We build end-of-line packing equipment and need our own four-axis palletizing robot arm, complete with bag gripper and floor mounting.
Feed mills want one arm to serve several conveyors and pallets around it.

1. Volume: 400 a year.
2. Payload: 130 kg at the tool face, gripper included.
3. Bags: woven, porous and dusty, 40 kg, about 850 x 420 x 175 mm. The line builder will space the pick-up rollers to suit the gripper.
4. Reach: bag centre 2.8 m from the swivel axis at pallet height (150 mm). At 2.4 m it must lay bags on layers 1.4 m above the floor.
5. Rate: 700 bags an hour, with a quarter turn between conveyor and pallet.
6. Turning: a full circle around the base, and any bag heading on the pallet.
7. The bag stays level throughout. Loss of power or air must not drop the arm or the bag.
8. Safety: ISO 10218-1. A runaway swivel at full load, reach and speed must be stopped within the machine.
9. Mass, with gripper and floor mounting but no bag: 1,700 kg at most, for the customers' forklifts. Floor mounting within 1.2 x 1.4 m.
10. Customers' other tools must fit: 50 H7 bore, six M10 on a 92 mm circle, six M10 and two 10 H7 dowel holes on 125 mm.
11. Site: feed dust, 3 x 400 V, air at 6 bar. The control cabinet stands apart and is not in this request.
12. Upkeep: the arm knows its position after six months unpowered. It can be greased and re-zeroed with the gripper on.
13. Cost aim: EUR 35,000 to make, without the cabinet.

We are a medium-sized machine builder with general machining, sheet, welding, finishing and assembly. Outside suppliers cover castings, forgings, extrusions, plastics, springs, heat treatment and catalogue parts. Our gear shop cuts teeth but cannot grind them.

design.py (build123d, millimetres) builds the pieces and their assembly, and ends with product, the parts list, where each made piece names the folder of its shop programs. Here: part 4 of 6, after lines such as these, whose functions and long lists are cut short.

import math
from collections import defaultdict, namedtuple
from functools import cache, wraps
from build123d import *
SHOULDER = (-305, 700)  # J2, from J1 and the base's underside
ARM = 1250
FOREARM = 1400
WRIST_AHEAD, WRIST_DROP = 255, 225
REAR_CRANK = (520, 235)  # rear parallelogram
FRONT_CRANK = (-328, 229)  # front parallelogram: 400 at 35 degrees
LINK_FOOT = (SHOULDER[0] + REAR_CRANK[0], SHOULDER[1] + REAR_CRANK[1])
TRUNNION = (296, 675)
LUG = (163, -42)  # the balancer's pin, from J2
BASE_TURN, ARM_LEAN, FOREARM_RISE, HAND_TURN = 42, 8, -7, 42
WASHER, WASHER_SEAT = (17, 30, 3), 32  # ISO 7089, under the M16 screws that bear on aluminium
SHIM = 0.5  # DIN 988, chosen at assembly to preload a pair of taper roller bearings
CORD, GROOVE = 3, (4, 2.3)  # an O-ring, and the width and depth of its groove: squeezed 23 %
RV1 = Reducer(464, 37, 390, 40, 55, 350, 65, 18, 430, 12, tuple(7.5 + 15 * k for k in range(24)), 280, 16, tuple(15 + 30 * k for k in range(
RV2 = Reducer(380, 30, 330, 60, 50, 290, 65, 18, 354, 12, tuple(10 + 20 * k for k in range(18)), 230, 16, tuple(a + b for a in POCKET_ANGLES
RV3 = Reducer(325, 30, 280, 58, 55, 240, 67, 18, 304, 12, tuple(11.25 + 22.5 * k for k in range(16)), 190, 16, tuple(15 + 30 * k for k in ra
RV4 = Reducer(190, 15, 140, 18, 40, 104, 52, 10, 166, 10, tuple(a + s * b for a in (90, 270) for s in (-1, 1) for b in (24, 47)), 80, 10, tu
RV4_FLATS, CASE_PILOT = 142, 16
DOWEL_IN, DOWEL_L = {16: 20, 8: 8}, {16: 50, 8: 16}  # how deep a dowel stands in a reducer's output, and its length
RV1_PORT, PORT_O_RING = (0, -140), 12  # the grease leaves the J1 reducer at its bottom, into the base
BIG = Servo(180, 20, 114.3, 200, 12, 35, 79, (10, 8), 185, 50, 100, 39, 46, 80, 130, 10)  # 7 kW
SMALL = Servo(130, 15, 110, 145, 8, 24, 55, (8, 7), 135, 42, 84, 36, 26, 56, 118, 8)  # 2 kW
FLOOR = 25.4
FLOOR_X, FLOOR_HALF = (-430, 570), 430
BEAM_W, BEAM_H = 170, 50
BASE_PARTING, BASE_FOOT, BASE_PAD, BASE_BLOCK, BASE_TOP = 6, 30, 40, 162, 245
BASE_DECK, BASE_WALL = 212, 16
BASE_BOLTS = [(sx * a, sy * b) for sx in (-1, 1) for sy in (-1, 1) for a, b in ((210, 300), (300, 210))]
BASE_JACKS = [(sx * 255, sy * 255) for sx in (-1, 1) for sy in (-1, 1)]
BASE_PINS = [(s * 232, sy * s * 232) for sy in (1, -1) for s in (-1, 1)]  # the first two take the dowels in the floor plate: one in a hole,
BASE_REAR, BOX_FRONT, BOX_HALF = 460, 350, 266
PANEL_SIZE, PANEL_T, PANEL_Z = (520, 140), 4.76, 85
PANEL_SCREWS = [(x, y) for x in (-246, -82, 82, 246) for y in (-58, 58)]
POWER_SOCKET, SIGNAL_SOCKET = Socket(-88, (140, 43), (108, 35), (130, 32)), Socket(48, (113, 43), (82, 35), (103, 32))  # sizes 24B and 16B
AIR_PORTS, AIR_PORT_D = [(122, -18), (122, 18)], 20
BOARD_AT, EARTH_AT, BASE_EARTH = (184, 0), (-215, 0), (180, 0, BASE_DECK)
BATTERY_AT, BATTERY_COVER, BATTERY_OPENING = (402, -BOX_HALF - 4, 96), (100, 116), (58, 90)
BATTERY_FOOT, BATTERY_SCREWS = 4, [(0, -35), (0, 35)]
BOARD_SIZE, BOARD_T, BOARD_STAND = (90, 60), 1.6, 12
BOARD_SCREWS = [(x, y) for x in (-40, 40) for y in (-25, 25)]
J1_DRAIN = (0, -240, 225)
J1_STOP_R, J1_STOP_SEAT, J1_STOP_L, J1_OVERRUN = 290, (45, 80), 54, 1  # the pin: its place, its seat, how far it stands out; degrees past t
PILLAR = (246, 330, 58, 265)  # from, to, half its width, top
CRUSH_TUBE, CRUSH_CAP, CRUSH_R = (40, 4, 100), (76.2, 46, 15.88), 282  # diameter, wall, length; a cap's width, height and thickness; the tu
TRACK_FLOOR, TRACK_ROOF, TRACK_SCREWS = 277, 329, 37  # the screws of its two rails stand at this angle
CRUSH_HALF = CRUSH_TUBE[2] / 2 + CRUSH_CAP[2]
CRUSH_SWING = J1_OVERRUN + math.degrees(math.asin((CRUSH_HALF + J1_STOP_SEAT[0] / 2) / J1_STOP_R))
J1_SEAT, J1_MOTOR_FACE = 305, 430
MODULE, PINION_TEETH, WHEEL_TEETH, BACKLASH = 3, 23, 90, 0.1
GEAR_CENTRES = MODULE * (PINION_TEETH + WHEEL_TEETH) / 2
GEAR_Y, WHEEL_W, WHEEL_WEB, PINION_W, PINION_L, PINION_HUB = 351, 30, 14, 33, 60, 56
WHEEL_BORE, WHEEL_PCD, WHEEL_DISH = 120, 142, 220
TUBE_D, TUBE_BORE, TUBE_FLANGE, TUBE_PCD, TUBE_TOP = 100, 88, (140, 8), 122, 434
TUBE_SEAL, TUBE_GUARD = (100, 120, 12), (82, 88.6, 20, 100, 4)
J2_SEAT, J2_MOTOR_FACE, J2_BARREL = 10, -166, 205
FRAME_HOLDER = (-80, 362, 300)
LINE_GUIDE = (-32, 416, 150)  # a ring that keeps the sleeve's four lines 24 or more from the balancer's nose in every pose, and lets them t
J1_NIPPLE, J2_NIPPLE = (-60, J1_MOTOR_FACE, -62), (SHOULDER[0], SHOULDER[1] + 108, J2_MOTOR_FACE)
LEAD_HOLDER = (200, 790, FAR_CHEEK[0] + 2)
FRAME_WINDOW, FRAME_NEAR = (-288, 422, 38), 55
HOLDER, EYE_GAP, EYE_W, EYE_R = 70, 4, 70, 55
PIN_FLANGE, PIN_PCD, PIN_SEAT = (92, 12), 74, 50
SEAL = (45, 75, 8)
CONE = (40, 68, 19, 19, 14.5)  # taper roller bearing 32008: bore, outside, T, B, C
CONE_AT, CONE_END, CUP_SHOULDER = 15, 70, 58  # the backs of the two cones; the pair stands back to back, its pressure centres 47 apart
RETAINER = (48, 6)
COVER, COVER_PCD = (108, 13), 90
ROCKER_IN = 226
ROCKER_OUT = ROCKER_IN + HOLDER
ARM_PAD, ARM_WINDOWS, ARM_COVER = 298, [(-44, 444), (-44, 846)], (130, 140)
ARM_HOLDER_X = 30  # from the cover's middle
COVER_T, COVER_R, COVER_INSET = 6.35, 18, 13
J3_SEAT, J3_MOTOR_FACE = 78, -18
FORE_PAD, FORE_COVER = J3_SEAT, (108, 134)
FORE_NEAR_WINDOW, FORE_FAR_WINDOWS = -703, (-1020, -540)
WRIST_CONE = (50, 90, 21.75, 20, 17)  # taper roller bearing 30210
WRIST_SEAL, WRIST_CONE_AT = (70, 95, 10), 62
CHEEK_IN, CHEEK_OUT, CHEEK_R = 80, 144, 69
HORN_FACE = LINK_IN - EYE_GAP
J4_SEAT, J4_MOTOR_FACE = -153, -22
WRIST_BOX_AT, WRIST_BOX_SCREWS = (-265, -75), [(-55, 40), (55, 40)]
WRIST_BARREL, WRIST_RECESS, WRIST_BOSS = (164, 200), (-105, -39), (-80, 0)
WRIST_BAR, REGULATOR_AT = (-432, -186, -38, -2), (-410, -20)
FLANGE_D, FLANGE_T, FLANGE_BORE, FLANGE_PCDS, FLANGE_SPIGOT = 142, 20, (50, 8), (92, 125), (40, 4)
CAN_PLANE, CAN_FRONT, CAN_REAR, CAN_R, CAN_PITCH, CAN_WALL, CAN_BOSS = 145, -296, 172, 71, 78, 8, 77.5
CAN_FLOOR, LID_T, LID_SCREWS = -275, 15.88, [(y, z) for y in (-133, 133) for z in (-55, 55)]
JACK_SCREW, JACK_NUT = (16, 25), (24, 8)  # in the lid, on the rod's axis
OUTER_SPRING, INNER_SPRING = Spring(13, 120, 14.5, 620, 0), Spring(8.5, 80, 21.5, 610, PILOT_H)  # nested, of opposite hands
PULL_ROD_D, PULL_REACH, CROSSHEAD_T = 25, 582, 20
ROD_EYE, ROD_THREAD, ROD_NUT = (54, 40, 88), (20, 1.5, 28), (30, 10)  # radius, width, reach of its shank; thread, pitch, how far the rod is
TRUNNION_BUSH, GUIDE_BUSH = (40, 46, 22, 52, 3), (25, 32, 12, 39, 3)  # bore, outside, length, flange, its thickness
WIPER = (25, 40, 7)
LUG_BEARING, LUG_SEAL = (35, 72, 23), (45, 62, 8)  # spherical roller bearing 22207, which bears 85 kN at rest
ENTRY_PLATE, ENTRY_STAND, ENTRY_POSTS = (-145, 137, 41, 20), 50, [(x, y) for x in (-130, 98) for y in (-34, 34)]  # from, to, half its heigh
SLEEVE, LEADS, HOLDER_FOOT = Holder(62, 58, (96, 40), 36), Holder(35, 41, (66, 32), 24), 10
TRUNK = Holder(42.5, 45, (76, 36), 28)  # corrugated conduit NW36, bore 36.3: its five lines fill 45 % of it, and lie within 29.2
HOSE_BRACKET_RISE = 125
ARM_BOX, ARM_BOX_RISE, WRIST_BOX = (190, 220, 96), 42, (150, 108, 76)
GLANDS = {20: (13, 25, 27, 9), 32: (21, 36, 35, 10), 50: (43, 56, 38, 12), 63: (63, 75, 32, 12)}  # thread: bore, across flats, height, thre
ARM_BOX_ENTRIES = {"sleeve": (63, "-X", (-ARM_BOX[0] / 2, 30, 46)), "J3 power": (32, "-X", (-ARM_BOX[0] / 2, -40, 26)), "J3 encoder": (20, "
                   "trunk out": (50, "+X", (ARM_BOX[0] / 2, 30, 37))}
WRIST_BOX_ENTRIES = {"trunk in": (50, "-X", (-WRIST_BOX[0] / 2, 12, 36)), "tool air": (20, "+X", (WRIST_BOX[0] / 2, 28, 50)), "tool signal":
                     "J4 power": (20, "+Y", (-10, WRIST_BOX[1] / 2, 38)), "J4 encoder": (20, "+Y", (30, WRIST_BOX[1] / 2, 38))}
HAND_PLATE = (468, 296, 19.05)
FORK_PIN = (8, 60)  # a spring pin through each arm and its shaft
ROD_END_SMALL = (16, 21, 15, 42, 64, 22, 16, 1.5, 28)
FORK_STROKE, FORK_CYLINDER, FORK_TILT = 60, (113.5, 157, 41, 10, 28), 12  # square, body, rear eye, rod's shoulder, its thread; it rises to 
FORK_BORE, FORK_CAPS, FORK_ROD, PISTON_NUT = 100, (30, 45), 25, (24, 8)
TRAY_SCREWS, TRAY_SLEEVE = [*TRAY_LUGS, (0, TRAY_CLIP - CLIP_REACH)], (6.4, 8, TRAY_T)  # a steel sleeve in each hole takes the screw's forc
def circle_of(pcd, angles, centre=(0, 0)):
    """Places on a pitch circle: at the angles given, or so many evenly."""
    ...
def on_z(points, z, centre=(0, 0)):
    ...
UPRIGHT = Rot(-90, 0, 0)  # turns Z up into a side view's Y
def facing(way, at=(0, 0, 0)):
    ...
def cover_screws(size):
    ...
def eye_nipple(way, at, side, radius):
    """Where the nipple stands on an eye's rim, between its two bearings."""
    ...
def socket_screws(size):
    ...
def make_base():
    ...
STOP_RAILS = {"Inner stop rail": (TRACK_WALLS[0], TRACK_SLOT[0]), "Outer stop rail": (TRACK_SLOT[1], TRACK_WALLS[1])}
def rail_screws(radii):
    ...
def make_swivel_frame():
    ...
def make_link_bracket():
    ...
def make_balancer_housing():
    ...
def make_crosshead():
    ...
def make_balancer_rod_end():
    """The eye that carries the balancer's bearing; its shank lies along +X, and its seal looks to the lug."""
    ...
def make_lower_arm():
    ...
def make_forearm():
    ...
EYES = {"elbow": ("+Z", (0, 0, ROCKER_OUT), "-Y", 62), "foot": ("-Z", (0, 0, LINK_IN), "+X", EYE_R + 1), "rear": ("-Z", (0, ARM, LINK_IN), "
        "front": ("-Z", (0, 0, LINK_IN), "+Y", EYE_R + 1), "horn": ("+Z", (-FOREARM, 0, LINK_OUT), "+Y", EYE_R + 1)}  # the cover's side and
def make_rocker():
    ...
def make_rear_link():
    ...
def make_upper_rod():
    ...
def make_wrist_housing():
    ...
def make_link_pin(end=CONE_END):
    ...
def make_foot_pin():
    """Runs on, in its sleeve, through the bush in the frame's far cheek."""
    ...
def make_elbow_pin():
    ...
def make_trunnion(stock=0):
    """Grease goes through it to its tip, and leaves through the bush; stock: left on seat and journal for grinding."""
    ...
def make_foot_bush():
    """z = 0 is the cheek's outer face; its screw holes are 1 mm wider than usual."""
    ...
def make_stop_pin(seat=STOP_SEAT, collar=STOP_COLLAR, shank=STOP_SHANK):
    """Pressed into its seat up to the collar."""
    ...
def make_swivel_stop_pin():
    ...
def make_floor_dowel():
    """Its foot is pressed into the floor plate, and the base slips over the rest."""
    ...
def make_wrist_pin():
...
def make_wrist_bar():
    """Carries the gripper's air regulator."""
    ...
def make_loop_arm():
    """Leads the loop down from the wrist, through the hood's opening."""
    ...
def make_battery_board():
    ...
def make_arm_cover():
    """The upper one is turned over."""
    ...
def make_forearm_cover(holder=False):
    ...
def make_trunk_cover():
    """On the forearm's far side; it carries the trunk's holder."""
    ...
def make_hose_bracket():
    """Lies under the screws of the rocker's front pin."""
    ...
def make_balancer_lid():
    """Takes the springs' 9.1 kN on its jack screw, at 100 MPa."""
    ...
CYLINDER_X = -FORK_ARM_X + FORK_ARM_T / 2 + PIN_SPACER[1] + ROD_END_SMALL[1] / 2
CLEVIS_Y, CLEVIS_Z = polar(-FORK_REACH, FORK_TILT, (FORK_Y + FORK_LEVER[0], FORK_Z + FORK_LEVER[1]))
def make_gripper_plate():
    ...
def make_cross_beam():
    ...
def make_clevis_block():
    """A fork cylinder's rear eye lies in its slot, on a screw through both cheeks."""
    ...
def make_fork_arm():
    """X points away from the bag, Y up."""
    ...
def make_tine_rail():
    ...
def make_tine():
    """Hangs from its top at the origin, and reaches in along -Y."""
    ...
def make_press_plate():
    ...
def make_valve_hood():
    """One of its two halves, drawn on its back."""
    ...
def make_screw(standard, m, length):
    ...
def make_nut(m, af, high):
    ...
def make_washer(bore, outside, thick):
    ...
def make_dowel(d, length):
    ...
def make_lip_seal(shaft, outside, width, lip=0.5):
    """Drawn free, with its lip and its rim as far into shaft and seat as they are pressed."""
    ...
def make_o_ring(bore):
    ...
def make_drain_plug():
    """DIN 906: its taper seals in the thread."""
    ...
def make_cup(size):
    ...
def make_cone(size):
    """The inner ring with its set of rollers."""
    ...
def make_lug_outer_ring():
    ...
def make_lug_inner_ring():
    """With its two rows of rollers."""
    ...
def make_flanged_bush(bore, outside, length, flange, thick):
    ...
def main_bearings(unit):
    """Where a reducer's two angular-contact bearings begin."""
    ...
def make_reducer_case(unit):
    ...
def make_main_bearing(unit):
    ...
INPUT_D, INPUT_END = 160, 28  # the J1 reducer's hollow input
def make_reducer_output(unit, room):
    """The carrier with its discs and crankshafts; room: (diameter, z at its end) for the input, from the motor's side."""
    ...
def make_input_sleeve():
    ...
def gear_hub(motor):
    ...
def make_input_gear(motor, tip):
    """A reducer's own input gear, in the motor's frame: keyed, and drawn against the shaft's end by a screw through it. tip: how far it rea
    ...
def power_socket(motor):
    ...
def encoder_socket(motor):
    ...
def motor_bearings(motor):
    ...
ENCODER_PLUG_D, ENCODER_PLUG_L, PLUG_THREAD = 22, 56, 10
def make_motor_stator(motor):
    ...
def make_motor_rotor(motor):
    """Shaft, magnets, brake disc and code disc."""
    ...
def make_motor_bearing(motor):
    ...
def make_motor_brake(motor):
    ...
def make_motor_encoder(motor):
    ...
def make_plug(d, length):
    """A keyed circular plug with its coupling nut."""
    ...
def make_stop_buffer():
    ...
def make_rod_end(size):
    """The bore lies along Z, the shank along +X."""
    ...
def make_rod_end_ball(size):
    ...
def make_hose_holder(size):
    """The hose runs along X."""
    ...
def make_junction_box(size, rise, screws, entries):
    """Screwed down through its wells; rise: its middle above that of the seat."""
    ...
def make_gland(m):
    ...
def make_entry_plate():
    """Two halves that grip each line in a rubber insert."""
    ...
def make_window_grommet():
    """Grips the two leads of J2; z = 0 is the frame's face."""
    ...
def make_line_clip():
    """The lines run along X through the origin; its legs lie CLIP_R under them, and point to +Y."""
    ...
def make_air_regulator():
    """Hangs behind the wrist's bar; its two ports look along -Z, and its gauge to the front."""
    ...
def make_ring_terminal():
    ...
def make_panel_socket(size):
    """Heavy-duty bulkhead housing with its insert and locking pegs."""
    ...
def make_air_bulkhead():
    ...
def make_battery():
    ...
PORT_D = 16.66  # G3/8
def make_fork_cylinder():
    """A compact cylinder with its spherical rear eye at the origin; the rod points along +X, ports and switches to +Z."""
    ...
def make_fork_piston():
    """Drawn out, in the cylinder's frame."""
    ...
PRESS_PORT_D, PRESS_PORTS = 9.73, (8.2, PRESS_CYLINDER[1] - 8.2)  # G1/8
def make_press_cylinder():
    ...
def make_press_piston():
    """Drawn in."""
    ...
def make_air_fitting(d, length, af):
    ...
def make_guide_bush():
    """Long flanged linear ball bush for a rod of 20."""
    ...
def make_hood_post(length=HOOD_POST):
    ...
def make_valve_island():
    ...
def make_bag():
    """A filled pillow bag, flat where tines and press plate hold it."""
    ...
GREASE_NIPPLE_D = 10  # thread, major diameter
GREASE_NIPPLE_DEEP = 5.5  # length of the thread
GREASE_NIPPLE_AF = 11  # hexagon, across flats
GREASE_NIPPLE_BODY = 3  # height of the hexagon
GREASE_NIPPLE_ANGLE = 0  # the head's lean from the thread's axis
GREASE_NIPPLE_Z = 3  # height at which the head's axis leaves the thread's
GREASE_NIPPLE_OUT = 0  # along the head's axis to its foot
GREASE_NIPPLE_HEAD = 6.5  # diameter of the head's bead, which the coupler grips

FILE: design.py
def make_grease_nipple_nipple():
    lean = math.radians(GREASE_NIPPLE_ANGLE)
    along = (math.sin(lean), 0, math.cos(lean))
    with BuildPart() as nipple:
        Cylinder(GREASE_NIPPLE_D / 2, GREASE_NIPPLE_DEEP, align=(Align.CENTER, Align.CENTER, Align.MAX))
        chamfer(nipple.edges().group_by(Axis.Z)[0], 0.6)
        with BuildSketch():
            RegularPolygon(GREASE_NIPPLE_AF / 2, 6, major_radius=False, rotation=30)  # a flat faces +x
        extrude(amount=GREASE_NIPPLE_BODY)
        with BuildSketch(Plane(origin=(0, 0, GREASE_NIPPLE_Z), x_dir=(along[2], 0, -along[0]), z_dir=(0, -1, 0))):  # half the head
            f = GREASE_NIPPLE_OUT
            Polygon((0, 0), (3, 0), (3, f), (2.45, f + 1.4), (2.45, f + 2.8), (GREASE_NIPPLE_HEAD / 2, f + 3.8), (GREASE_NIPPLE_HEAD / 2, f + 4.9), (1.6, f + 7.5), (0, f + 7.5), align=None)
        revolve(axis=Axis((0, 0, GREASE_NIPPLE_Z), along))
        with Locations(Plane(origin=(0, 0, GREASE_NIPPLE_Z), x_dir=(along[2], 0, -along[0]), z_dir=along).offset(GREASE_NIPPLE_OUT + 7.5)):
            Cylinder(1, 1, mode=Mode.SUBTRACT)
            with Locations((0, 0, -0.9)):
                Sphere(0.9)  # the ball that closes it
        with Locations((0, 0, -GREASE_NIPPLE_DEEP)):
            Cylinder(1.25, GREASE_NIPPLE_DEEP + GREASE_NIPPLE_Z, align=(Align.CENTER, Align.CENTER, Align.MIN), mode=Mode.SUBTRACT)
    return nipple.part


# ---- Pillow block UCP205
PILLOW_BLOCK_H = 36.5  # shaft height
PILLOW_BLOCK_L = 140  # length of the foot
PILLOW_BLOCK_A = 38  # width of the foot
PILLOW_BLOCK_E = 105  # bolt spacing
PILLOW_BLOCK_HOLE = 13  # bolt slot width
PILLOW_BLOCK_SLOT = 18  # bolt slot length
PILLOW_BLOCK_G = 15  # foot thickness at the bolts
PILLOW_BLOCK_TOP = 71  # height in all
PILLOW_BLOCK_BODY = 27  # width of the housing round the bearing
PILLOW_BLOCK_BORE = 25  # shaft diameter
PILLOW_BLOCK_SEAT = 52  # ball seat of the insert
PILLOW_BLOCK_B = 34.1  # inner ring's length
PILLOW_BLOCK_SHORT = 14.3  # inner ring from the middle to its short end
PILLOW_BLOCK_BO = 17  # insert's outer ring width
PILLOW_BLOCK_RIM = 33.7  # inner ring's outside
PILLOW_BLOCK_GRUB = 6  # two grub screws, 120 degrees apart
PILLOW_BLOCK_KEY = 3  # hexagon key for them
PILLOW_BLOCK_END = 5  # grub screws from the long end


def make_pillow_block_housing():
    hub = PILLOW_BLOCK_TOP - PILLOW_BLOCK_H
    with BuildPart() as housing:
        with BuildSketch():
            RectangleRounded(PILLOW_BLOCK_L, PILLOW_BLOCK_A, 0.3 * PILLOW_BLOCK_A)
        extrude(amount=PILLOW_BLOCK_G)
        fillet(housing.edges().group_by(Axis.Z)[-1], 2)
        with BuildSketch(Plane.XZ):
            with Locations((0, PILLOW_BLOCK_H)):
                Circle(hub)
            Polygon((-1.12 * hub, 0.5 * PILLOW_BLOCK_G), (1.12 * hub, 0.5 * PILLOW_BLOCK_G), (hub, PILLOW_BLOCK_H), (-hub, PILLOW_BLOCK_H), align=None)
        extrude(amount=PILLOW_BLOCK_BODY / 2, both=True)
        split(bisect_by=Plane.XY)  # nothing hangs below the foot
        with Locations(Pos(0, 0, PILLOW_BLOCK_H) * Rot(0, 40, 0)):  # the grease nipple
            Cylinder(3.5, hub + 3, align=(Align.CENTER, Align.CENTER, Align.MIN))
            Cylinder(2.2, hub + 7, align=(Align.CENTER, Align.CENTER, Align.MIN))
        with Locations((0, 0, PILLOW_BLOCK_H)):
            Sphere(PILLOW_BLOCK_SEAT / 2 + 0.2, mode=Mode.SUBTRACT)  # the insert swivels in this seat
        with Locations((0, PILLOW_BLOCK_BODY / 2, PILLOW_BLOCK_H)):
            Box(PILLOW_BLOCK_BO + 0.6, PILLOW_BLOCK_BODY, PILLOW_BLOCK_SEAT + 0.4, mode=Mode.SUBTRACT)  # the insert goes in here, turned on edge
        Box(1.7 * hub, PILLOW_BLOCK_A - 14, 0.6 * PILLOW_BLOCK_G, mode=Mode.SUBTRACT)  # hollow below
        with BuildSketch():
            with Locations((-PILLOW_BLOCK_E / 2, 0), (PILLOW_BLOCK_E / 2, 0)):
                SlotOverall(PILLOW_BLOCK_SLOT, PILLOW_BLOCK_HOLE)
        extrude(amount=PILLOW_BLOCK_G, mode=Mode.SUBTRACT)
    return housing.part


def make_pillow_block_outer_ring():
    with BuildPart() as ring:
        Sphere(PILLOW_BLOCK_SEAT / 2)
        Cylinder(PILLOW_BLOCK_SEAT, PILLOW_BLOCK_BO, mode=Mode.INTERSECT)
        Cylinder(PILLOW_BLOCK_RIM / 2 + 0.05, PILLOW_BLOCK_BO, mode=Mode.SUBTRACT)
        with Locations((0, 0, -PILLOW_BLOCK_BO / 2), (0, 0, PILLOW_BLOCK_BO / 2)):
            Cylinder(0.2 * PILLOW_BLOCK_RIM + 0.3 * PILLOW_BLOCK_SEAT, 2.4, mode=Mode.SUBTRACT)  # the seals lie a little deep
    return Location((0, 0, PILLOW_BLOCK_H), (90, 0, 0)) * ring.part


def make_pillow_block_inner_ring():
    with BuildPart() as ring:
        Cylinder(PILLOW_BLOCK_RIM / 2, PILLOW_BLOCK_B, align=(Align.CENTER, Align.CENTER, Align.MIN))
        chamfer(ring.edges().filter_by(GeomType.CIRCLE), 0.6)
        Cylinder(PILLOW_BLOCK_BORE / 2, 3 * PILLOW_BLOCK_B, mode=Mode.SUBTRACT)
        for turn in (80, -160):
            side = Pos(0, 0, PILLOW_BLOCK_B - PILLOW_BLOCK_END) * Rot(0, 0, turn) * Pos(PILLOW_BLOCK_RIM / 2, 0, 0) * Rot(0, 90, 0)
            with Locations(side):
                Cylinder(PILLOW_BLOCK_GRUB / 2, 1.6, mode=Mode.SUBTRACT)  # a grub screw, just under the surface
            with BuildSketch(Plane(side)):
                RegularPolygon(PILLOW_BLOCK_KEY / math.sqrt(3), 6)
            extrude(amount=-3, mode=Mode.SUBTRACT)
    return Location((0, PILLOW_BLOCK_SHORT, PILLOW_BLOCK_H), (90, 0, 0)) * ring.part


# ================================================================ Where the links stand
BASE_AT = Location((0, 0, FLOOR), (0, 0, BASE_TURN))
FRAME_AT = Location((0, 0, FLOOR), (90, 0, 0))
ARM_AT = FRAME_AT * Pos(*SHOULDER) * Rot(0, 0, -ARM_LEAN)
ROCKER_AT = ARM_AT * Pos(0, ARM) * Rot(0, 0, ARM_LEAN)
FORE_AT = ROCKER_AT * Rot(0, 0, -FOREARM_RISE)
WRIST_AT = FORE_AT * Pos(-FOREARM, 0) * Rot(0, 0, FOREARM_RISE)
LINK_AT = FRAME_AT * Pos(*LINK_FOOT) * Rot(0, 0, -ARM_LEAN)
ROD_AT = ROCKER_AT * Pos(*FRONT_CRANK) * Rot(0, 0, -FOREARM_RISE)
HAND_AT = WRIST_AT * Pos(-WRIST_AHEAD, -WRIST_DROP) * UPRIGHT * Rot(0, 0, HAND_TURN)
LUG_NOW = (FRAME_AT.inverse() * ARM_AT * Pos(*LUG)).position
CAN_LENGTH = math.dist(TRUNNION, (LUG_NOW.X, LUG_NOW.Y))
SPRING_FITTED = PULL_REACH - CAN_LENGTH - CAN_FLOOR
CAN_AT = FRAME_AT * Pos(*TRUNNION, CAN_PLANE) * Rot(0, 0, math.degrees(math.atan2(TRUNNION[1] - LUG_NOW.Y, TRUNNION[0] - LUG_NOW.X)))


# ================================================================ The list of pieces
CREAM, BLACK, STEEL, ALU = "#e9e5bb paint", "black paint", "blackened steel", "aluminium"
IRON, CAST_ALU, BAR_ALU, SHEET_ALU, MILD, C45, GEAR_STEEL = "ductile iron", "aluminium A356", "aluminium 6061-T6", "aluminium 5052-H32", "mild steel S235", "steel C45", "case-hardening steel 16MnCr5"
TOUGH, S355, ACETAL = "alloy steel 42CrMo4", "structural steel S355", "acetal (POM)"
shapes, pieces, places, bodies, joins = {}, {}, defaultdict(list), defaultdict(list), []


def made(name, make, material, finish):
    shapes[name], pieces[name] = make(), {"folder": name.lower().replace(" ", "_"), "material": material, "finish": finish}
    if threads := [{"male": True, "d": f["d"], "pitch": f["pitch"], "from": [0, 0, f["z0"]], "to": [0, 0, f["z1"]]} for f in shapes[name].features if f["kind"] == "thread"]:
        pieces[name]["threads"] = threads


def thread(male, d, pitch, place, length):
    return {"male": male, "d": d, "pitch": pitch, "from": list(place.position), "to": list((place * Pos(0, 0, length)).position)}


def bought(name, shape, sold_as, material=None, finish=None, grams=None, threads=(), **words):
    threads = [*threads, *[thread(False, f["d"], f["pitch"], facing(f["way"], p), -f["depth"]) for f in getattr(shape, "features", ()) if f["kind"] == "tap" for p in f["points"]]]
    given = {"material": material, "finish": finish, "grams": grams, "threads": threads, **words}
    shapes[name], pieces[name] = shape, {"bought": sold_as, **{k: v for k, v in given.items() if v}}


def put(name, body, *spots):
    """Copies of a piece on a body; gives their names."""
    names = [f"{name}-{len(places[name]) + k + 1}" for k in range(len(spots))]
    places[name] += spots
    bodies[body] += names
    return names


def point(place, *xyz):
    return [round(v, 4) for v in (place * Pos(*(xyz or (0, 0, 0)))).position]


def way_of(place, *xyz):
    return [round(v, 6) for v in ((place * Pos(*(xyz or (0, 0, 1)))).position - place.position).normalized()]


def step(names, place, travel, *way):
    """The copies come in against the place's +Z, or against the way given in its frame."""
    return {"put": names, "from": way_of(place, *way), "travel": travel}


def fit(name, body, spots, travel, *way):
    return step(put(name, body, *spots), spots[0], travel, *way)


def pressed(name, body, spots, travel, into, *way):
    new = fit(name, body, spots, travel, *way)
    joins.extend([copy, into, "press"] for copy in new["put"])
    return new


def screws(standard, m, length, body, place, way, points):
    name = {"ISO4762": "Cap screw", "ISO7380": "Button screw", "ISO4026": "Set screw", "ISO4017": "Bolt"}[standard] + f" M{m}x{length}"
    bought(name, make_screw(standard, m, length), f"{standard} M{m}x{length}", finish=STEEL)
    return fit(name, body, [place * facing(way, p) for p in points], length + 5)


def cap_screws(*sizes):
    return screws("ISO4762", *sizes)


def group(name, steps, place, travel, *way):
    return [{"group": name, "steps": steps}, step(["@" + name], place, travel, *way)]


def turning(plain, *moves):
    """A step that goes on, after its straight move, by further ones: (place, x, y, z)."""
    return {"put": plain["put"], "path": [[round(v * plain["travel"], 3) for v in plain["from"]], *[[round(b - a, 3) for a, b in zip(point(place), point(place, *xyz))] for place, *xyz in moves]]}


def first(name, body, place):
    return {"put": put(name, body, place)}


FLIP = Rot(180, 0, 0)
EARTH_NUT, EARTH_WASHER = 5.2, (6.4, 11, 0.7)
MOTOR_REACH = {"J2": J2_SEAT - J2_MOTOR_FACE, "J3": J3_SEAT - J3_MOTOR_FACE, "J4": J4_MOTOR_FACE - J4_SEAT}  # from the motor's face to the reducer's seat
GEAR_TIPS = {axis: MOTOR_REACH[axis] + unit.face - 16 - motor.end_m for axis, unit, motor in (("J2", RV2, BIG), ("J3", RV3, BIG), ("J4", RV4, SMALL))}

def list_pieces():
    for name, make, material, finish in [
        ("Floor plate", make_floor_plate, MILD, "#9a9a92 paint"), ("Floor beam", make_floor_beam, MILD, "#9a9a92 paint"), ("Base", make_base, IRON, CREAM), ("Connector panel", make_connector_panel, MILD, CREAM),
        ("Battery board", make_battery_board, "FR4", "green plastic"), ("Cable tube", make_cable_tube, MILD, STEEL), ("Centre gear", make_centre_gear, TOUGH, "steel"), ("Pinion", make_pinion, TOUGH, "steel"),
        ("Swivel frame", make_swivel_frame, IRON, CREAM), ("Link bracket", make_link_bracket, IRON, CREAM), ("Balancer housing", make_balancer_housing, IRON, CREAM), ("Balancer lid", make_balancer_lid, MILD, CREAM),
        ("Crosshead", make_crosshead, IRON, "cast iron"), ("Balancer spring", make_balancer_spring, "spring steel", STEEL), ("Inner spring", make_inner_spring, "spring steel", STEEL),
        ("Spring guide", make_spring_guide, ACETAL, "black plastic"), ("Pull rod", make_pull_rod, TOUGH, "chrome"), ("Trunnion", make_trunnion, C45, STEEL), ("Battery cover", make_battery_cover, MILD, CREAM),
        ("Stop pin", make_stop_pin, TOUGH, STEEL), ("Swivel stop pin", make_swivel_stop_pin, TOUGH, STEEL), ("Crush tube", make_crush_tube, MILD, BLACK), ("Crush cap", make_crush_cap, S355, BLACK),
        ("Inner stop rail", make_inner_stop_rail, MILD, CREAM), ("Outer stop rail", make_outer_stop_rail, MILD, CREAM), ("Wrist bar", make_wrist_bar, MILD, "#b4b4aa paint"),
        ("Floor dowel", make_floor_dowel, TOUGH, STEEL), ("Balancer pin", make_balancer_pin, TOUGH, STEEL), ("Balancer rod end", make_balancer_rod_end, IRON, CREAM), ("Rod end cover", make_rod_end_cover, C45, STEEL),
        ("Lower arm", make_lower_arm, CAST_ALU, CREAM), ("Arm cover", make_arm_cover, MILD, BLACK),
        ("Forearm", make_forearm, CAST_ALU, CREAM), ("Forearm cover", make_forearm_cover, MILD, BLACK), ("Trunk cover", make_trunk_cover, MILD, BLACK), ("Rocker", make_rocker, CAST_ALU, CREAM), ("Rear link", make_rear_link, CAST_ALU, CREAM),
        ("Upper rod", make_upper_rod, CAST_ALU, CREAM), ("Wrist housing", make_wrist_housing, CAST_ALU, CREAM), ("Link pin", make_link_pin, C45, STEEL), ("Foot pin", make_foot_pin, C45, STEEL),
        ("Elbow pin", make_elbow_pin, C45, STEEL), ("Wrist pin", make_wrist_pin, C45, STEEL), ("Eye cover", make_eye_cover, C45, STEEL), ("Seal cover", make_seal_cover, C45, STEEL),
        ("Retainer", make_retainer, C45, STEEL), ("Foot bush", make_foot_bush, C45, STEEL), ("Foot sleeve", make_foot_sleeve, C45, STEEL), ("Hose bracket", make_hose_bracket, MILD, BLACK),
        ("Tool flange", make_tool_flange, C45, STEEL), ("Gripper plate", make_gripper_plate, BAR_ALU, ALU), ("Cross beam", make_cross_beam, BAR_ALU, ALU), ("Tie bar", make_tie_bar, BAR_ALU, ALU),
        ("Clevis block", make_clevis_block, BAR_ALU, ALU), ("Pin spacer", make_pin_spacer, C45, STEEL), ("Fork shaft", make_fork_shaft, "stainless steel 304", "stainless steel"), ("Fork arm", make_fork_arm, BAR_ALU, ALU),
        ("Tine rail", make_tine_rail, BAR_ALU, ALU), ("Tine", make_tine, "stainless steel 304", "stainless steel"), ("Press plate", make_press_plate, SHEET_ALU, ALU), ("Guide rod", make_guide_rod, "hardened shaft steel", "chrome"),
        ("Valve hood", make_valve_hood, "steel DC01", "#e8e8dc paint"), ("Loop tray", make_loop_tray, ACETAL, "black plastic"), ("Loop arm", make_loop_arm, MILD, CREAM),
    ]:
        made(name, make, material, finish)
    for size, motor, sold_as, grams in (("Large", BIG, "AC servo motor 7 kW, 400 V, 44.6 N m rated at 25 A, 119 peak at 66 A, 3500 rpm at most, with shaft seal, 24 V brake and absolute encoder", (19000, 8500, 450, 5200, 600)),
                                        ("Small", SMALL, "AC servo motor 2 kW, 400 V, 6.4 N m rated at 5.5 A, 19 peak at 17 A, 5000 rpm at most, with shaft seal, 24 V brake and absolute encoder", (5200, 2000, 160, 1500, 400))):
        bought(size + " motor stator", make_motor_stator(motor), sold_as, "aluminium, electrical steel and copper", BLACK, grams[0], [thread(True, motor.plug_d - 6, 1, power_socket(motor), PLUG_THREAD)])
        bought(size + " motor O-ring", make_o_ring(motor.o_ring), f"ORING {motor.o_ring}x{CORD}")
        bought(size + " motor rotor", make_motor_rotor(motor), sold_as, "steel", "steel", grams[1])
        bought(size + " motor bearing", make_motor_bearing(motor), sold_as, "bearing steel 100Cr6", "steel", grams[2])
        bought(size + " motor brake", make_motor_brake(motor), sold_as, "steel", BLACK, grams[3])
        bought(size + " motor encoder", make_motor_encoder(motor), sold_as, "aluminium", "dark grey paint", grams[4], [thread(True, ENCODER_PLUG_D - 6, 1, encoder_socket(motor), PLUG_THREAD)])
    for name, d, length, sold_as, grams in (("Large power plug", BIG.plug_d, BIG.plug_l, "keyed motor plug M40, 630 V, 4 x 75 A and 2 brake pins", 420), ("Small power plug", SMALL.plug_d, SMALL.plug_l, "keyed motor plug, 630 V, 4 x 30 A and 2 brake pins", 90),
                                            ("Encoder plug", ENCODER_PLUG_D, ENCODER_PLUG_L, "keyed encoder plug, 10 pins", 45)):
        bought(name, make_plug(d, length), sold_as, "zinc", "nickel", grams, [thread(False, d - 6, 1, Location(), PLUG_THREAD)])
    for axis, unit, motor, reach, grams in (
        ("J1", RV1, None, 0, (34000, 52000, 3600, 120, 4800)),
        ("J2", RV2, BIG, MOTOR_REACH["J2"], (20000, 54000, 2900, 100, 1400)),
        ("J3", RV3, BIG, MOTOR_REACH["J3"], (14000, 37000, 2400, 80, 1000)),
        ("J4", RV4, SMALL, MOTOR_REACH["J4"], (3300, 4200, 500, 30, 600)),
    ):
        sold_as = f"{'' if motor else 'hollow '}cycloidal reducer {unit.flange_d} x {unit.back + unit.face}, ratio {unit.ratio}, {unit.rated} N m rated"
        if motor:
            hub_end = motor.shaft + 8 - reach
            room = ([(gear_hub(motor) + 2, hub_end)] if hub_end > -unit.back else []) + [(motor.shaft_d - 2, unit.face - 14)]
            room += [(0, unit.face - FLANGE_SPIGOT[1] - 1), (FLANGE_SPIGOT[0], unit.face)] if unit is RV4 else [(0, unit.face)]
            bought(axis + " input gear", make_input_gear(motor, GEAR_TIPS[axis]), sold_as, GEAR_STEEL, "steel", grams[4])
        else:
            room = [(INPUT_D + 0.1, -0.1), (INPUT_D + 17, INPUT_END + 0.1), (TUBE_D + 0.1, unit.face - GROOVE[1]), (TUBE_D + 2 * GROOVE[0], unit.face)]
            bought(axis + " input sleeve", make_input_sleeve(), sold_as, GEAR_STEEL, "steel", grams[4])
        bought(axis + " reducer case", make_reducer_case(unit), sold_as, "ductile iron", CREAM, grams[0])
        bought(axis + " reducer output", make_reducer_output(unit, tuple(room)), sold_as, "alloy steel", "steel", grams[1])
        bought(axis + " main bearing", make_main_bearing(unit), sold_as, "bearing steel 100Cr6", "steel", grams[2])
        bought(axis + " output seal", make_lip_seal(unit.out_d, unit.out_d + 16, 8, 1), sold_as, "rubber NBR", "black rubber", grams[3])
        bought(axis + " case O-ring", make_o_ring(unit.barrel_d - 2 * GROOVE[1]), sold_as, "rubber NBR", "black rubber")
    for name, size, number, grams in (("Pivot", CONE, 32008, (89, 181)), ("Wrist", WRIST_CONE, 30210, (178, 362))):
        sold_as = f"taper roller bearing {number}, {size[0]} x {size[1]} x {size[2]}"
        bought(name + " bearing cup", make_cup(size), sold_as, "bearing steel 100Cr6", "ground steel", grams[0])
        bought(name + " bearing cone", make_cone(size), sold_as, "bearing steel 100Cr6", "ground steel", grams[1])
    for name, size, grams in (("Pivot seal", SEAL, 32), ("Wrist seal", WRIST_SEAL, 50), ("Tube seal", TUBE_SEAL, 70), ("Rod end seal", LUG_SEAL, 18)):
        bought(name, make_lip_seal(*size), "rotary shaft seal {} x {} x {}, type A, nbr".format(*size), "rubber NBR", "black rubber", grams)
    sold_as = "spherical roller bearing 22207, 35 x 72 x 23"
    bought("Lug bearing outer ring", make_lug_outer_ring(), sold_as, "bearing steel 100Cr6", "ground steel", 165)
    bought("Lug bearing inner ring", make_lug_inner_ring(), sold_as, "bearing steel 100Cr6", "ground steel", 275)
    sold_as = "female rod end M16 x 1.5, ISO 8139, bore 16, 28 kN, with a PTFE liner"
    bought("Fork rod end", make_rod_end(ROD_END_SMALL), sold_as, "zinc steel", "zinc steel", 170)
    bought("Fork rod end ball", make_rod_end_ball(ROD_END_SMALL), sold_as, "bearing steel", "chrome", 50)
    bought("Trunnion bush", make_flanged_bush(*TRUNNION_BUSH), "flanged bush of cast bronze with grease grooves 40 x 46 x 25, flange 52 x 3, for 40 MPa", "phosphor bronze", "bronze", 98)
    bought("Rod bush", make_flanged_bush(*GUIDE_BUSH), "flanged sintered bush 25 x 32 x 15, flange 39 x 3", "sintered bronze", "bronze", 39)
    bought("Rod wiper", make_lip_seal(*WIPER), "metal-cased rod wiper {} x {} x {}, nbr".format(*WIPER), "rubber NBR", "black rubber", 14)
    bought("Rod end nut", make_nut(ROD_THREAD[0], *ROD_NUT), "thin hexagon nut M20 x 1.5, DIN 439", "zinc steel", "zinc steel", 37, [thread(False, *ROD_THREAD[:2], Location(), ROD_NUT[1])])
    bought("Jack nut", make_nut(JACK_SCREW[0], *JACK_NUT), "ISO4035 M16")
    bought("Piston nut", make_nut(16, *PISTON_NUT), "ISO4035 M16x1.5")
    bought("Earth nut", make_nut(6, 10, EARTH_NUT), "ISO4032 M6")
    bought("Earth terminal", make_ring_terminal(), "insulated ring terminal M6, crimped on 10 mm2", "copper", "red plastic", 4)
    bought("Earth washer", make_washer(*EARTH_WASHER), "serrated contact washer M6, DIN 6798 A", "zinc steel", "zinc steel", 0.4)
    bought("Output washer", make_washer(*WASHER), "ISO7089 M16")
    bought("Pivot shim", make_washer(10.5, 36, SHIM), "shim ring 10.5 x 36 x 0.5, steel", "steel", "steel", 3.6)
    bought("Wrist shim", make_washer(50.1, 62, SHIM), "shim ring 50 x 62 x 0.5, steel, DIN 988", "steel", "steel", 4)
    bought("Tube O-ring", make_o_ring(TUBE_D), f"ORING {TUBE_D}x{CORD}")
    bought("Port O-ring", make_o_ring(PORT_O_RING), f"ORING {PORT_O_RING}x{CORD}")
    bought("Tube guard", make_flanged_bush(*TUBE_GUARD), "split edge bush for a bore of 88", "rubber NBR", "black rubber", 35)
    bought("Entry plate", make_entry_plate(), "split cable entry plate 282 x 82 with strain relief for eight lines", "PA6", "black plastic", 420)
    bought("Entry post", make_hood_post(ENTRY_STAND), f"hexagon standoff M6 x {ENTRY_STAND}, male and female", "zinc steel", "zinc steel", 33, [thread(True, 6, 1, Location(), -10)])
    bought("Window grommet", make_window_grommet(), "split strain-relief grommet for a hole of 73, two lines", "rubber NBR", "black rubber", 95)
    bought("Drain plug", make_drain_plug(), "taper screw plug DIN906 M10x1, steel, hexagon socket 5", "steel", STEEL, 3.9, [{**thread(True, 10, 1, Location(), -8), "taper": "1:16"}])
    for m, kind, grams in ((20, "cable gland", 11), (32, "cable gland", 28), (50, "conduit fitting", 62), (63, "conduit fitting", 85)):
        bought(f"Gland {m}", make_gland(m), f"nylon {kind} M{m} x 1.5 for a tapped wall, to {GLANDS[m][0]} mm, IP68", "PA6", "black plastic", grams, [thread(True, m, 1.5, Location(), -GLANDS[m][3])])
    bought("Base washer", make_washer(21, 37, 3), "ISO7089 M20")
    bought("Bracket dowel", make_dowel(12, 40), "ISO2338 12x40")
    bought("Flange dowel", make_dowel(10, 24), "ISO2338 10x24")
    bought("Output dowel", make_dowel(16, DOWEL_L[16]), "hardened dowel pin 16 x 50 with a thread for the puller, ISO 8735", "steel", "ground steel", 72)
    bought("Wrist dowel", make_dowel(8, DOWEL_L[8]), "ISO2338 8x16")
    bought("Stop buffer", make_stop_buffer(), "urethane buffer sleeve 30 x 40 x 35, 95 Shore A", "rubber", "black rubber", 24)
    bought("Grease nipple", make_grease_nipple_nipple(), "grease nipple M10x1, DIN 71412 A, straight", "zinc steel", "zinc steel", 6.1, [thread(True, 10, 1, Pos(0, 0, -5.5), 5.5)])
    bought("Hose holder", make_hose_holder(SLEEVE), "hinged conduit holder 62", "PA6", "black plastic", 130)
    bought("Trunk holder", make_hose_holder(TRUNK), "hinged conduit holder 42.5, for NW36", "PA6", "black plastic", 60)
    bought("Lead holder", make_hose_holder(LEADS), "hinged cable holder 35 with a rubber insert", "PA6", "black plastic", 40)
    bought("Forearm junction box", make_junction_box(ARM_BOX, ARM_BOX_RISE, tuple(cover_screws(FORE_COVER)), tuple(ARM_BOX_ENTRIES.values())), "junction box 190 x 220 x 96 with harness plugs inside, IP65", "aluminium", BLACK, 2400)
    bought("Wrist junction box", make_junction_box(WRIST_BOX, 0, tuple(WRIST_BOX_SCREWS), tuple(WRIST_BOX_ENTRIES.values())), "junction box 150 x 108 x 76 with harness plugs and air unions inside, IP65", "aluminium", "dark grey paint", 1100)
    bought("Panel socket", make_panel_socket(POWER_SOCKET), "heavy-duty bulkhead socket size 24B, keyed, 1000 V, with earth contact and six modules of 2 x 70 A", "aluminium", "grey paint", 520)
    bought("Signal socket", make_panel_socket(SIGNAL_SOCKET), "heavy-duty bulkhead socket size 16B, keyed, with earth contact and 72 x 10 A", "aluminium", "grey paint", 260)
    bought("Air bulkhead", make_air_bulkhead(), "push-in bulkhead union M20 x 1.5, 12 mm tube", "brass", "nickel", 60, [thread(True, AIR_PORT_D, 1.5, Location(), -PANEL_T - 16)])
    bought("Bulkhead nut", make_nut(AIR_PORT_D, 24, 5), "lock nut M20 x 1.5", "brass", "nickel", 8, [thread(False, AIR_PORT_D, 1.5, Location(), 5)])
    bought("Encoder battery", make_battery(), "lithium thionyl chloride battery pack 3.6 V 10 Ah, with lead and plug", "ABS", "black plastic", 130)
    bought("Board standoff", make_washer(3, 4.2, BOARD_STAND), f"STANDOFF M3x{BOARD_STAND}")
    block_unit = "pillow block UCP205, shaft 25, 36.5 high, bolts 105 apart"
    bought("Pillow block housing", make_pillow_block_housing(), block_unit, "cast iron", "nickel", 610)
    bought("Pillow block outer ring", make_pillow_block_outer_ring(), block_unit, "bearing steel 100Cr6 with rubber seals", "bright steel", 105)
    bought("Pillow block inner ring", make_pillow_block_inner_ring(), block_unit, "bearing steel 100Cr6", "bright steel", 86)
    bought("Fork pin", make_washer(5, *FORK_PIN), "spring pin 8 x 60, ISO 8752", "spring steel", STEEL, 14)
    bought("Block washer", make_washer(10.5, 20, 2), "ISO7089 M10")
    cylinder = "compact air cylinder 100 x 60 with spherical rear eye, cushioned, 4710 N at 6 bar, with a sprung end lock of 5000 N at the rod's end and two cylinder switches"
    bought("Fork cylinder", make_fork_cylinder(), cylinder, "aluminium", "anodised aluminium", 4100)
    bought("Fork cylinder ball", make_rod_end_ball(ROD_END_SMALL), cylinder, "bearing steel", "chrome", 50)
    bought("Fork piston", make_fork_piston(), cylinder, "chromed steel C45", "chrome", 850, [thread(True, 16, 1.5, facing("+X", (sum(FORK_CYLINDER[1:4]) + FORK_STROKE, 0, 0)), FORK_CYLINDER[4])])
    cylinder = "compact air cylinder 50 x 100, inside thread M10, 1178 N at 6 bar, with two cylinder switches"
    bought("Press cylinder", make_press_cylinder(), cylinder, "aluminium", "dark grey paint", 899)
    bought("Press piston", make_press_piston(), cylinder, "stainless steel", "stainless steel", 260)
    bought("Fork air fitting", make_air_fitting(PORT_D, 8, 20), "straight push-in fitting G3/8 for 8 mm tube, 10 bar", "brass", "nickel", 35, [thread(True, PORT_D, 1.337, Location(), -8)])
    bought("Press air fitting", make_air_fitting(PRESS_PORT_D, 6, 14), "straight push-in fitting G1/8 for 8 mm tube, 10 bar", "brass", "nickel", 15, [thread(True, PRESS_PORT_D, 0.907, Location(), -6)])
    bought("Guide bush", make_guide_bush(), "flanged linear ball bush 20 x 32 x 80", "bearing steel 100Cr6", "steel", 260)
    bought("Hood post", make_hood_post(), "hexagon standoff M6 x 85, male and female", "zinc steel", "zinc steel", 56, [thread(True, 6, 1, Location(), -10)])
    bought("Valve island", make_valve_island(), "IO-Link valve island, three double-solenoid 5/2 valves, 24 V 1 W, with check valve, regulator plate, pressure switch, eight sensor inputs and silencers, 8 mm push-in ports", "aluminium", "dark grey plastic", 480)
    bought("Tray sleeve", make_washer(*TRAY_SLEEVE), "split compression limiter 6.4 x 8 x 3", "zinc steel", "zinc steel", 0.4)
    bought("Line clip", make_line_clip(), "rubber-lined P-clip 14 x 15 for M6, DIN 3016", "zinc steel", "zinc steel", 11)
    bought("Air regulator", make_air_regulator(), "air regulator with gauge, 0.5 to 8 bar, push-in ports of 12 mm in and 8 mm out", "aluminium", "grey paint", 320)
    bought("Bag", make_bag(), "woven bag filled with 40 kg of feed", "fabric", "white fabric", 40000, prop=True)


# ================================================================ Assembly, from the base out
# Screws and nuts go in with medium thread locker, grease nipples and drain plugs with sealant.
J1_AT = FRAME_AT * Pos(0, J1_SEAT) * UPRIGHT * FLIP
J2_AT = FRAME_AT * Pos(*SHOULDER, J2_SEAT)
J3_AT = FORE_AT * Pos(0, 0, J3_SEAT)
J4_AT = WRIST_AT * Pos(-WRIST_AHEAD, J4_SEAT) * UPRIGHT * FLIP
MOTOR_AT = {"J1": FRAME_AT * Pos(0, J1_MOTOR_FACE, -GEAR_CENTRES) * UPRIGHT, "J2": FRAME_AT * Pos(*SHOULDER, J2_MOTOR_FACE) * Rot(0, 0, -90) * FLIP,
            "J3": FORE_AT * Pos(0, 0, J3_MOTOR_FACE) * Rot(0, 0, 180) * FLIP, "J4": WRIST_AT * Pos(-WRIST_AHEAD, J4_MOTOR_FACE) * UPRIGHT * Rot(0, 0, 90)}
PINION_TURN = -90 + 180 / PINION_TEETH  # a gap of the pinion faces the wheel
PANEL_AT = BASE_AT * facing("+X", (BASE_REAR, 0, PANEL_Z))
BOARD_PLACE = PANEL_AT * Pos(*BOARD_AT, PANEL_T - BOARD_STAND) * FLIP
PIVOTS = {"foot": FRAME_AT * Pos(*LINK_FOOT, ROCKER_IN) * FLIP, "rear": ROCKER_AT * Pos(*REAR_CRANK, ROCKER_IN) * FLIP, "elbow": ARM_AT * Pos(0, ARM, ROCKER_IN - EYE_GAP),
          "front": ROCKER_AT * Pos(*FRONT_CRANK, ROCKER_IN) * FLIP, "horn": WRIST_AT * Pos(*FRONT_CRANK, HORN_FACE)}
PULL_AT = CAN_AT * Pos(-CAN_LENGTH, 0)
HOLDERS = {"frame": FRAME_AT * facing("+Y", FRAME_HOLDER), "guide": FRAME_AT * facing("+Y", LINE_GUIDE) * Rot(0, 0, -90),
           "rocker": ROCKER_AT * Pos(FRONT_CRANK[0], FRONT_CRANK[1] + HOSE_BRACKET_RISE, ROCKER_OUT + PIN_FLANGE[1] + COVER_T),
           **{name: ARM_AT * Pos(x + ARM_HOLDER_X, y, ARM_PAD + COVER_T) * Rot(0, 0, 90) for name, (x, y) in zip(("low", "high"), ARM_WINDOWS)},
           "trunk": FORE_AT * facing("-Z", (FORE_FAR_WINDOWS[0], 0, -FORE_PAD - COVER_T)), "leads": FRAME_AT * facing("-Z", LEAD_HOLDER) * Rot(0, 0, 90)}
ARM_BOX_PLACE = FORE_AT * Pos(FORE_FAR_WINDOWS[1], 0, -FORE_PAD) * Rot(0, 180, 0)
WRIST_BOX_PLACE = WRIST_AT * Pos(*WRIST_BOX_AT, -CHEEK_OUT) * Rot(0, 180, 0)
ENTRIES = {name: box * facing(way, at) for box, entries in ((ARM_BOX_PLACE, ARM_BOX_ENTRIES), (WRIST_BOX_PLACE, WRIST_BOX_ENTRIES)) for name, (m, way, at) in entries.items()}
EARTH_PLACE = PANEL_AT * Pos(*EARTH_AT, -EARTH_WASHER[2] - EARTH_NUT) * FLIP
BASE_EARTH_PLACE = BASE_AT * Pos(*BASE_EARTH) * FLIP * Rot(0, 0, 90)
BATTERY_PLACE = BASE_AT * facing("-Y", BATTERY_AT)
TRACK_AT = FRAME_AT * Pos(0, TRACK_FLOOR) * UPRIGHT
CRUSH_AT = TRACK_AT * Rot(0, 0, CRUSH_SWING) * facing("+Y", (-CRUSH_R, 0, CRUSH_CAP[1] / 2))
GROMMET_AT = FRAME_AT * Pos(*FRAME_WINDOW[:2], FRAME_NEAR)
LOOP_AT = HAND_AT * Rot(0, 0, -HAND_TURN)  # the gripper's frame with J4 at zero
LOOP_ARM_AT = LOOP_AT * facing("+X", (-WRIST_BARREL[0] / 2 - PANEL_T, 0, 0))
REGULATOR_PLACE = WRIST_AT * Pos(*REGULATOR_AT, CHEEK_OUT + 2)
EYE_OWNERS = {"elbow": ROCKER_AT, "foot": LINK_AT, "rear": LINK_AT, "front": ROD_AT, "horn": ROD_AT}
SIDES = {"left": HAND_AT, "right": HAND_AT * Rot(0, 0, 180)}
CYLINDER_AT = {side: at * facing("+X", (CYLINDER_X, CLEVIS_Y, CLEVIS_Z)) * Rot(0, 0, FORK_TILT) for side, at in SIDES.items()}
PRESS_AT = HAND_AT * Pos(0, 0, -HAND_PLATE[2]) * FLIP


def reducer(axis, unit, place, case_body, output_body, output_place, length):
    """The whole unit in one step, then the screws of its case; an input gear comes with its motor."""
    names = put(axis + " reducer case", case_body, place) + put(axis + " main bearing", case_body, *[place * Pos(0, 0, z) for z in main_bearings(unit)])
    names += put(axis + " output seal", case_body, place * Pos(0, 0, unit.front) * FLIP) + put(axis + " reducer output", output_body, output_place)
    names += put(axis + " case O-ring", case_body, place * Pos(0, 0, -CASE_PILOT / 2))
    names += put("J1 input sleeve", "J1 wheel", place * Rot(0, 0, 90)) if unit is RV1 else []
    return step(names, place, 260), cap_screws(unit.case_m, length, case_body, place, "+Z", on_z(circle_of(unit.case_pcd, unit.case_angles), unit.flange))


def output_dowel(axis, unit, body, place, z, up):
    """Driven in through the link once that sits on its pilot; at J3, where the forearm hides the output's back from the anvil, on the bench beforehand. z: the output's face in the link's frame; up: 1 if it looks along +Z, else -1."""
    spot = place * facing("+Z" if up > 0 else "-Z", (*unit.dowel_at, z - up * DOWEL_IN[unit.dowel_d]))
    return pressed("Wrist dowel" if unit is RV4 else "Output dowel", body, [spot], 70, axis + " reducer output-1")


def servo(axis, size, motor, body, length, turn=0):
    """The O-ring; the motor, with its gear fixed on the bench; its screws, its power plug and its encoder plug."""
    place, rotor = MOTOR_AT[axis], axis + " rotor"
    names = put(size + " motor stator", body, place) + put(size + " motor rotor", rotor, place * Rot(0, 0, turn)) + put(size + " motor bearing", body, *[place * Pos(0, 0, z) for z in motor_bearings(motor)])
    names += put(size + " motor brake", body, place) + put(size + " motor encoder", body, place)
    if axis == "J1":
        pinion, travel = place * Rot(0, 0, turn) * Pos(0, 0, GEAR_Y - J1_MOTOR_FACE), 100
        gear = [fit("Pinion", rotor, [pinion], 70, 0, 0, -1), screws("ISO4026", 8, 10, rotor, pinion, "-X", [(-motor.shaft_d / 2 - 10, 0, PINION_SCREW_Z)])]
    else:
        tip = GEAR_TIPS[axis]
        travel, through = tip + 30, int(round(tip - motor.shaft + 2 * motor.end_m, -1))
        gear = [fit(axis + " input gear", rotor, [place], 80, 0, 0, -1), cap_screws(motor.end_m, through, rotor, place, "-Z", [(0, 0, -tip)])]
    return [fit(size + " motor O-ring", body, [place * Pos(0, 0, -GROOVE[1] / 2)], 20), *group(axis + " drive", [{"put": names}, *gear], place, travel),
            cap_screws(motor.m, length, body, place, "+Z", on_z(circle_of(motor.pcd, (45, 135, 225, 315)), motor.flange)),
            fit(size + " power plug", body, [place * power_socket(motor)], 15), fit("Encoder plug", body, [place * encoder_socket(motor)], 15)]


def bearing_pair(pivot, eye, eye_body, pin_body):
    """One eye: a bearing from each side against the shoulder, back to back, each cone centred by its cup; then seal and nipple."""
    place, steps = PIVOTS[pivot], []
    for spot in (place * Pos(0, 0, CONE_AT + CONE[2]) * FLIP, place * Pos(0, 0, CONE_END - CONE[2])):
        steps.append(step(put("Pivot bearing cup", eye_body, spot) + put("Pivot bearing cone", pin_body, spot), spot, 40))
        joins.append([steps[-1]["put"][0], eye, "press"])
    return [*steps, pressed("Pivot seal", eye_body, [place * Pos(0, 0, EYE_GAP + 1)], 15, eye, 0, 0, -1), nipple(eye_body, EYE_OWNERS[pivot], EYES[pivot][2], eye_nipple(*EYES[pivot]))]


def pin_screws(body, place, extra=0):
    return cap_screws(8, 35 if extra else 30, body, place, "-Z", on_z(circle_of(PIN_PCD, 6), -HOLDER - PIN_FLANGE[1] - extra))


def retainer(body, place):
    return [fit("Retainer", body, [place], 20), screws("ISO7380", 10, 25, body, place, "+Z", [(0, 0, RETAINER[1])])]


def retain(pivot, body, z=CONE_END):
    """The shim on the pin's end sets how far the retainer draws the cones together."""
    return [fit("Pivot shim", body, [PIVOTS[pivot] * Pos(0, 0, z - SHIM)], 20), *retainer(body, PIVOTS[pivot] * Pos(0, 0, z))]

def close_eye(name, pivot, body, turn):
    """turn: how far the eye's link stands turned against the pin."""
    place = PIVOTS[pivot] * Pos(0, 0, EYE_GAP + EYE_W) * Rot(0, 0, turn)
    return [fit(name, body, [place], 20), screws("ISO7380", 6, 25, body, place, "+Z", on_z(circle_of(COVER_PCD, 6), COVER[1]))]


def buffers(body, casting, place, way, points):
    spots = [place * facing(way, p) for p in points]
    pins, sleeves = pressed("Stop pin", body, spots, 45, casting), fit("Stop buffer", body, spots, 45)
    joins.extend([sleeve, pin, "press"] for sleeve, pin in zip(sleeves["put"], pins["put"]))
    return [pins, sleeves]


def hose_holder(name, body, holder="Hose holder", size=SLEEVE):
    return [fit(holder, body, [HOLDERS[name]], 20), cap_screws(6, 20 if size is LEADS else 16, body, HOLDERS[name], "+Z", [(s * size.screws, 0, HOLDER_FOOT) for s in (-1, 1)])]


def glands(body, entries):
    return [fit(f"Gland {m}", body, [ENTRIES[name]], 20) for name, (m, way, at) in entries.items()]


def output_screws(length, points):
    return [fit("Output washer", "lower arm", [ARM_AT * Pos(*p) for p in points], 60), cap_screws(16, length, "lower arm", ARM_AT, "+Z", [(x, y, z + WASHER[2]) for x, y, z in points])]


def cover(name, size, body, place):
    return [fit(name, body, [place], 20), screws("ISO7380", 6, 16, body, place, "+Z", on_z(cover_screws(size), COVER_T))]


def nipple(body, place, way, at):
    return fit("Grease nipple", body, [place * facing(way, at)], 12)


def drain(body, place, way, at):
    return fit("Drain plug", body, [place * facing(way, at)], 12)


def connector_panel():
    outer, entry = PANEL_AT * Pos(0, 0, PANEL_T), PANEL_AT * Pos(0, 0, -ENTRY_STAND)
    steps = [first("Connector panel", "base", PANEL_AT), pressed("Board standoff", "base", [outer * Pos(*p) * FLIP for p in on_z(BOARD_SCREWS, 0, BOARD_AT)], 15, "Connector panel-1", 0, 0, -1),
             fit("Battery board", "base", [BOARD_PLACE], 10), cap_screws(3, 8, "base", BOARD_PLACE, "+Z", on_z(BOARD_SCREWS, BOARD_T)),
             screws("ISO4017", 6, 20, "base", outer, "+Z", [(*EARTH_AT, 0)]), fit("Earth washer", "base", [PANEL_AT * Pos(*EARTH_AT) * FLIP], 20), fit("Earth nut", "base", [EARTH_PLACE * Pos(0, 0, -EARTH_NUT)], 20),
             fit("Earth terminal", "base", [EARTH_PLACE], 20), fit("Earth nut", "base", [EARTH_PLACE * Pos(0, 0, 1)], 20)]
    for name, size in (("Panel socket", POWER_SOCKET), ("Signal socket", SIGNAL_SOCKET)):
        steps += [fit(name, "base", [outer * Pos(size.x, 0)], 30), cap_screws(4, 8, "base", outer, "+Z", on_z(socket_screws(size), 4, (size.x, 0)))]
    steps += [fit("Air bulkhead", "base", [outer * Pos(*p) for p in AIR_PORTS], 30), fit("Bulkhead nut", "base", [PANEL_AT * Pos(*p) * FLIP for p in AIR_PORTS], 30),
              fit("Entry post", "base", [PANEL_AT * Pos(*p) * FLIP for p in ENTRY_POSTS], 15), fit("Entry plate", "base", [entry], 20, 0, 0, -1), cap_screws(6, 30, "base", entry, "-Z", on_z(ENTRY_POSTS, -ENTRY_PLATE[3]))]
    battery = [first("Battery cover", "base", BATTERY_PLACE), fit("Encoder battery", "base", [BATTERY_PLACE * FLIP], 10), cap_screws(4, 8, "base", BATTERY_PLACE * FLIP, "+Z", on_z(BATTERY_SCREWS, BATTERY_FOOT))]
    return [*group("panel", steps, PANEL_AT, 100), screws("ISO7380", 6, 16, "base", PANEL_AT, "+Z", on_z(PANEL_SCREWS, PANEL_T)),
            *group("battery", battery, BATTERY_PLACE, 70), screws("ISO7380", 6, 16, "base", BATTERY_PLACE, "+Z", on_z(cover_screws(BATTERY_COVER), PANEL_T))]


def stop_track():
    caps = [fit("Crush cap", "crush tube", [CRUSH_AT * Pos(0, 0, z)], 20, 0, 0, z) for z in (CRUSH_TUBE[2] / 2, -CRUSH_HALF)]
    joins.extend([cap["put"][0], "Crush tube-1", "weld"] for cap in caps)  # TIG fillets
    steps, under = group("crush tube", [first("Crush tube", "crush tube", CRUSH_AT), *caps], TRACK_AT, 70, 0, 0, -1), TRACK_AT * FLIP
    for name, radii in STOP_RAILS.items():
        steps += [fit(name, "frame", [under], 20), screws("ISO7380", 6, 16, "frame", under, "+Z", on_z(rail_screws(radii), COVER_T))]
    return steps


def base_and_swivel():
    floor = Rot(0, 0, BASE_TURN)
    order = [first("Floor plate", "base", floor), fit("Floor beam", "base", [floor * Pos(0, s * (FLOOR_HALF + BEAM_W / 2)) for s in (-1, 1)], 60),
             pressed("Floor dowel", "base", [floor * Pos(*p) for p in BASE_PINS[:2]], 40, "Floor plate-1")]
    joins.extend([f"Floor beam-{k}", "Floor plate-1", "weld"] for k in (1, 2))  # MIG fillets
    output = BASE_AT * Pos(0, 0, J1_SEAT) * FLIP
    unit, case_screws = reducer("J1", RV1, J1_AT, "frame", "base", output, 55)
    wheel = FRAME_AT * Pos(0, GEAR_Y) * UPRIGHT * Rot(0, 0, 90)
    gearing = [unit, fit("Centre gear", "J1 wheel", [wheel], 30), cap_screws(8, 30, "J1 wheel", wheel, "+Z", on_z(circle_of(WHEEL_PCD, 6), WHEEL_WEB))]
    tube, earth = output * Pos(0, 0, RV1.face) * FLIP, BASE_EARTH_PLACE
    base = [first("Base", "base", BASE_AT), pressed("Swivel stop pin", "base", [BASE_AT * Pos(J1_STOP_R, 0, PILLAR[3])], 90, "Base-1"), drain("base", BASE_AT, "-Y", J1_DRAIN),
            fit("Earth terminal", "base", [earth], 20), fit("Earth washer", "base", [earth * Pos(0, 0, 1)], 20), cap_screws(6, 12, "base", earth, "+Z", [(0, 0, 1 + EARTH_WASHER[2])])]
    swivel = [first("Swivel frame", "frame", FRAME_AT), pressed("Tube seal", "frame", [FRAME_AT * Pos(0, J1_MOTOR_FACE) * UPRIGHT * FLIP], 20, "Swivel frame-1", 0, 0, -1),
              *group("J1 gearing", gearing, J1_AT, 120), case_screws, *stop_track(), fit("Tube O-ring", "base", [tube * Pos(0, 0, GROOVE[1] / 2)], 20, 0, 0, -1),
              fit("Cable tube", "base", [tube], 220, 0, 0, -1), cap_screws(6, 20, "base", tube, "-Z", on_z(circle_of(TUBE_PCD, 4), -TUBE_FLANGE[1])),
              pressed("Tube guard", "base", [BASE_AT * Pos(0, 0, TUBE_TOP)], 30, "Cable tube-1"),
              fit("Port O-ring", "base", [tube * Pos(*RV1_PORT, GROOVE[1] / 2)], 20, 0, 0, -1),
              *group("base", base, BASE_AT, 80, 0, 0, -1), output_dowel("J1", RV1, "base", tube, 0, -1), cap_screws(16, 50, "base", BASE_AT, "-Z", on_z(circle_of(RV1.out_pcd, RV1.out_angles), BASE_DECK))]
    order += group("swivel", swivel, BASE_AT, 100)
    for x, y in BASE_JACKS:
        pair, outward = [p for p in BASE_BOLTS if p[0] * x > 0 and p[1] * y > 0], (BASE_AT, min(2 * x, 0), 2 * y, 0)
        order += [turning(fit("Base washer", "base", [BASE_AT * Pos(*p) for p in on_z(pair, BASE_PAD)], 60), outward), turning(screws("ISO4017", 20, 65, "base", BASE_AT, "+Z", on_z(pair, BASE_PAD + 3)), outward)]
    order += [*servo("J1", "Large", BIG, "frame", 40, PINION_TURN), nipple("frame", FRAME_AT, "+Y", J1_NIPPLE), *hose_holder("frame", "frame"), *hose_holder("guide", "frame"), *hose_holder("leads", "frame", "Lead holder", LEADS),
              pressed("Window grommet", "frame", [GROMMET_AT], 30, "Swivel frame-1")]
    return order + connector_panel()


SPRINGS = {"Balancer spring": OUTER_SPRING, "Inner spring": INNER_SPRING}
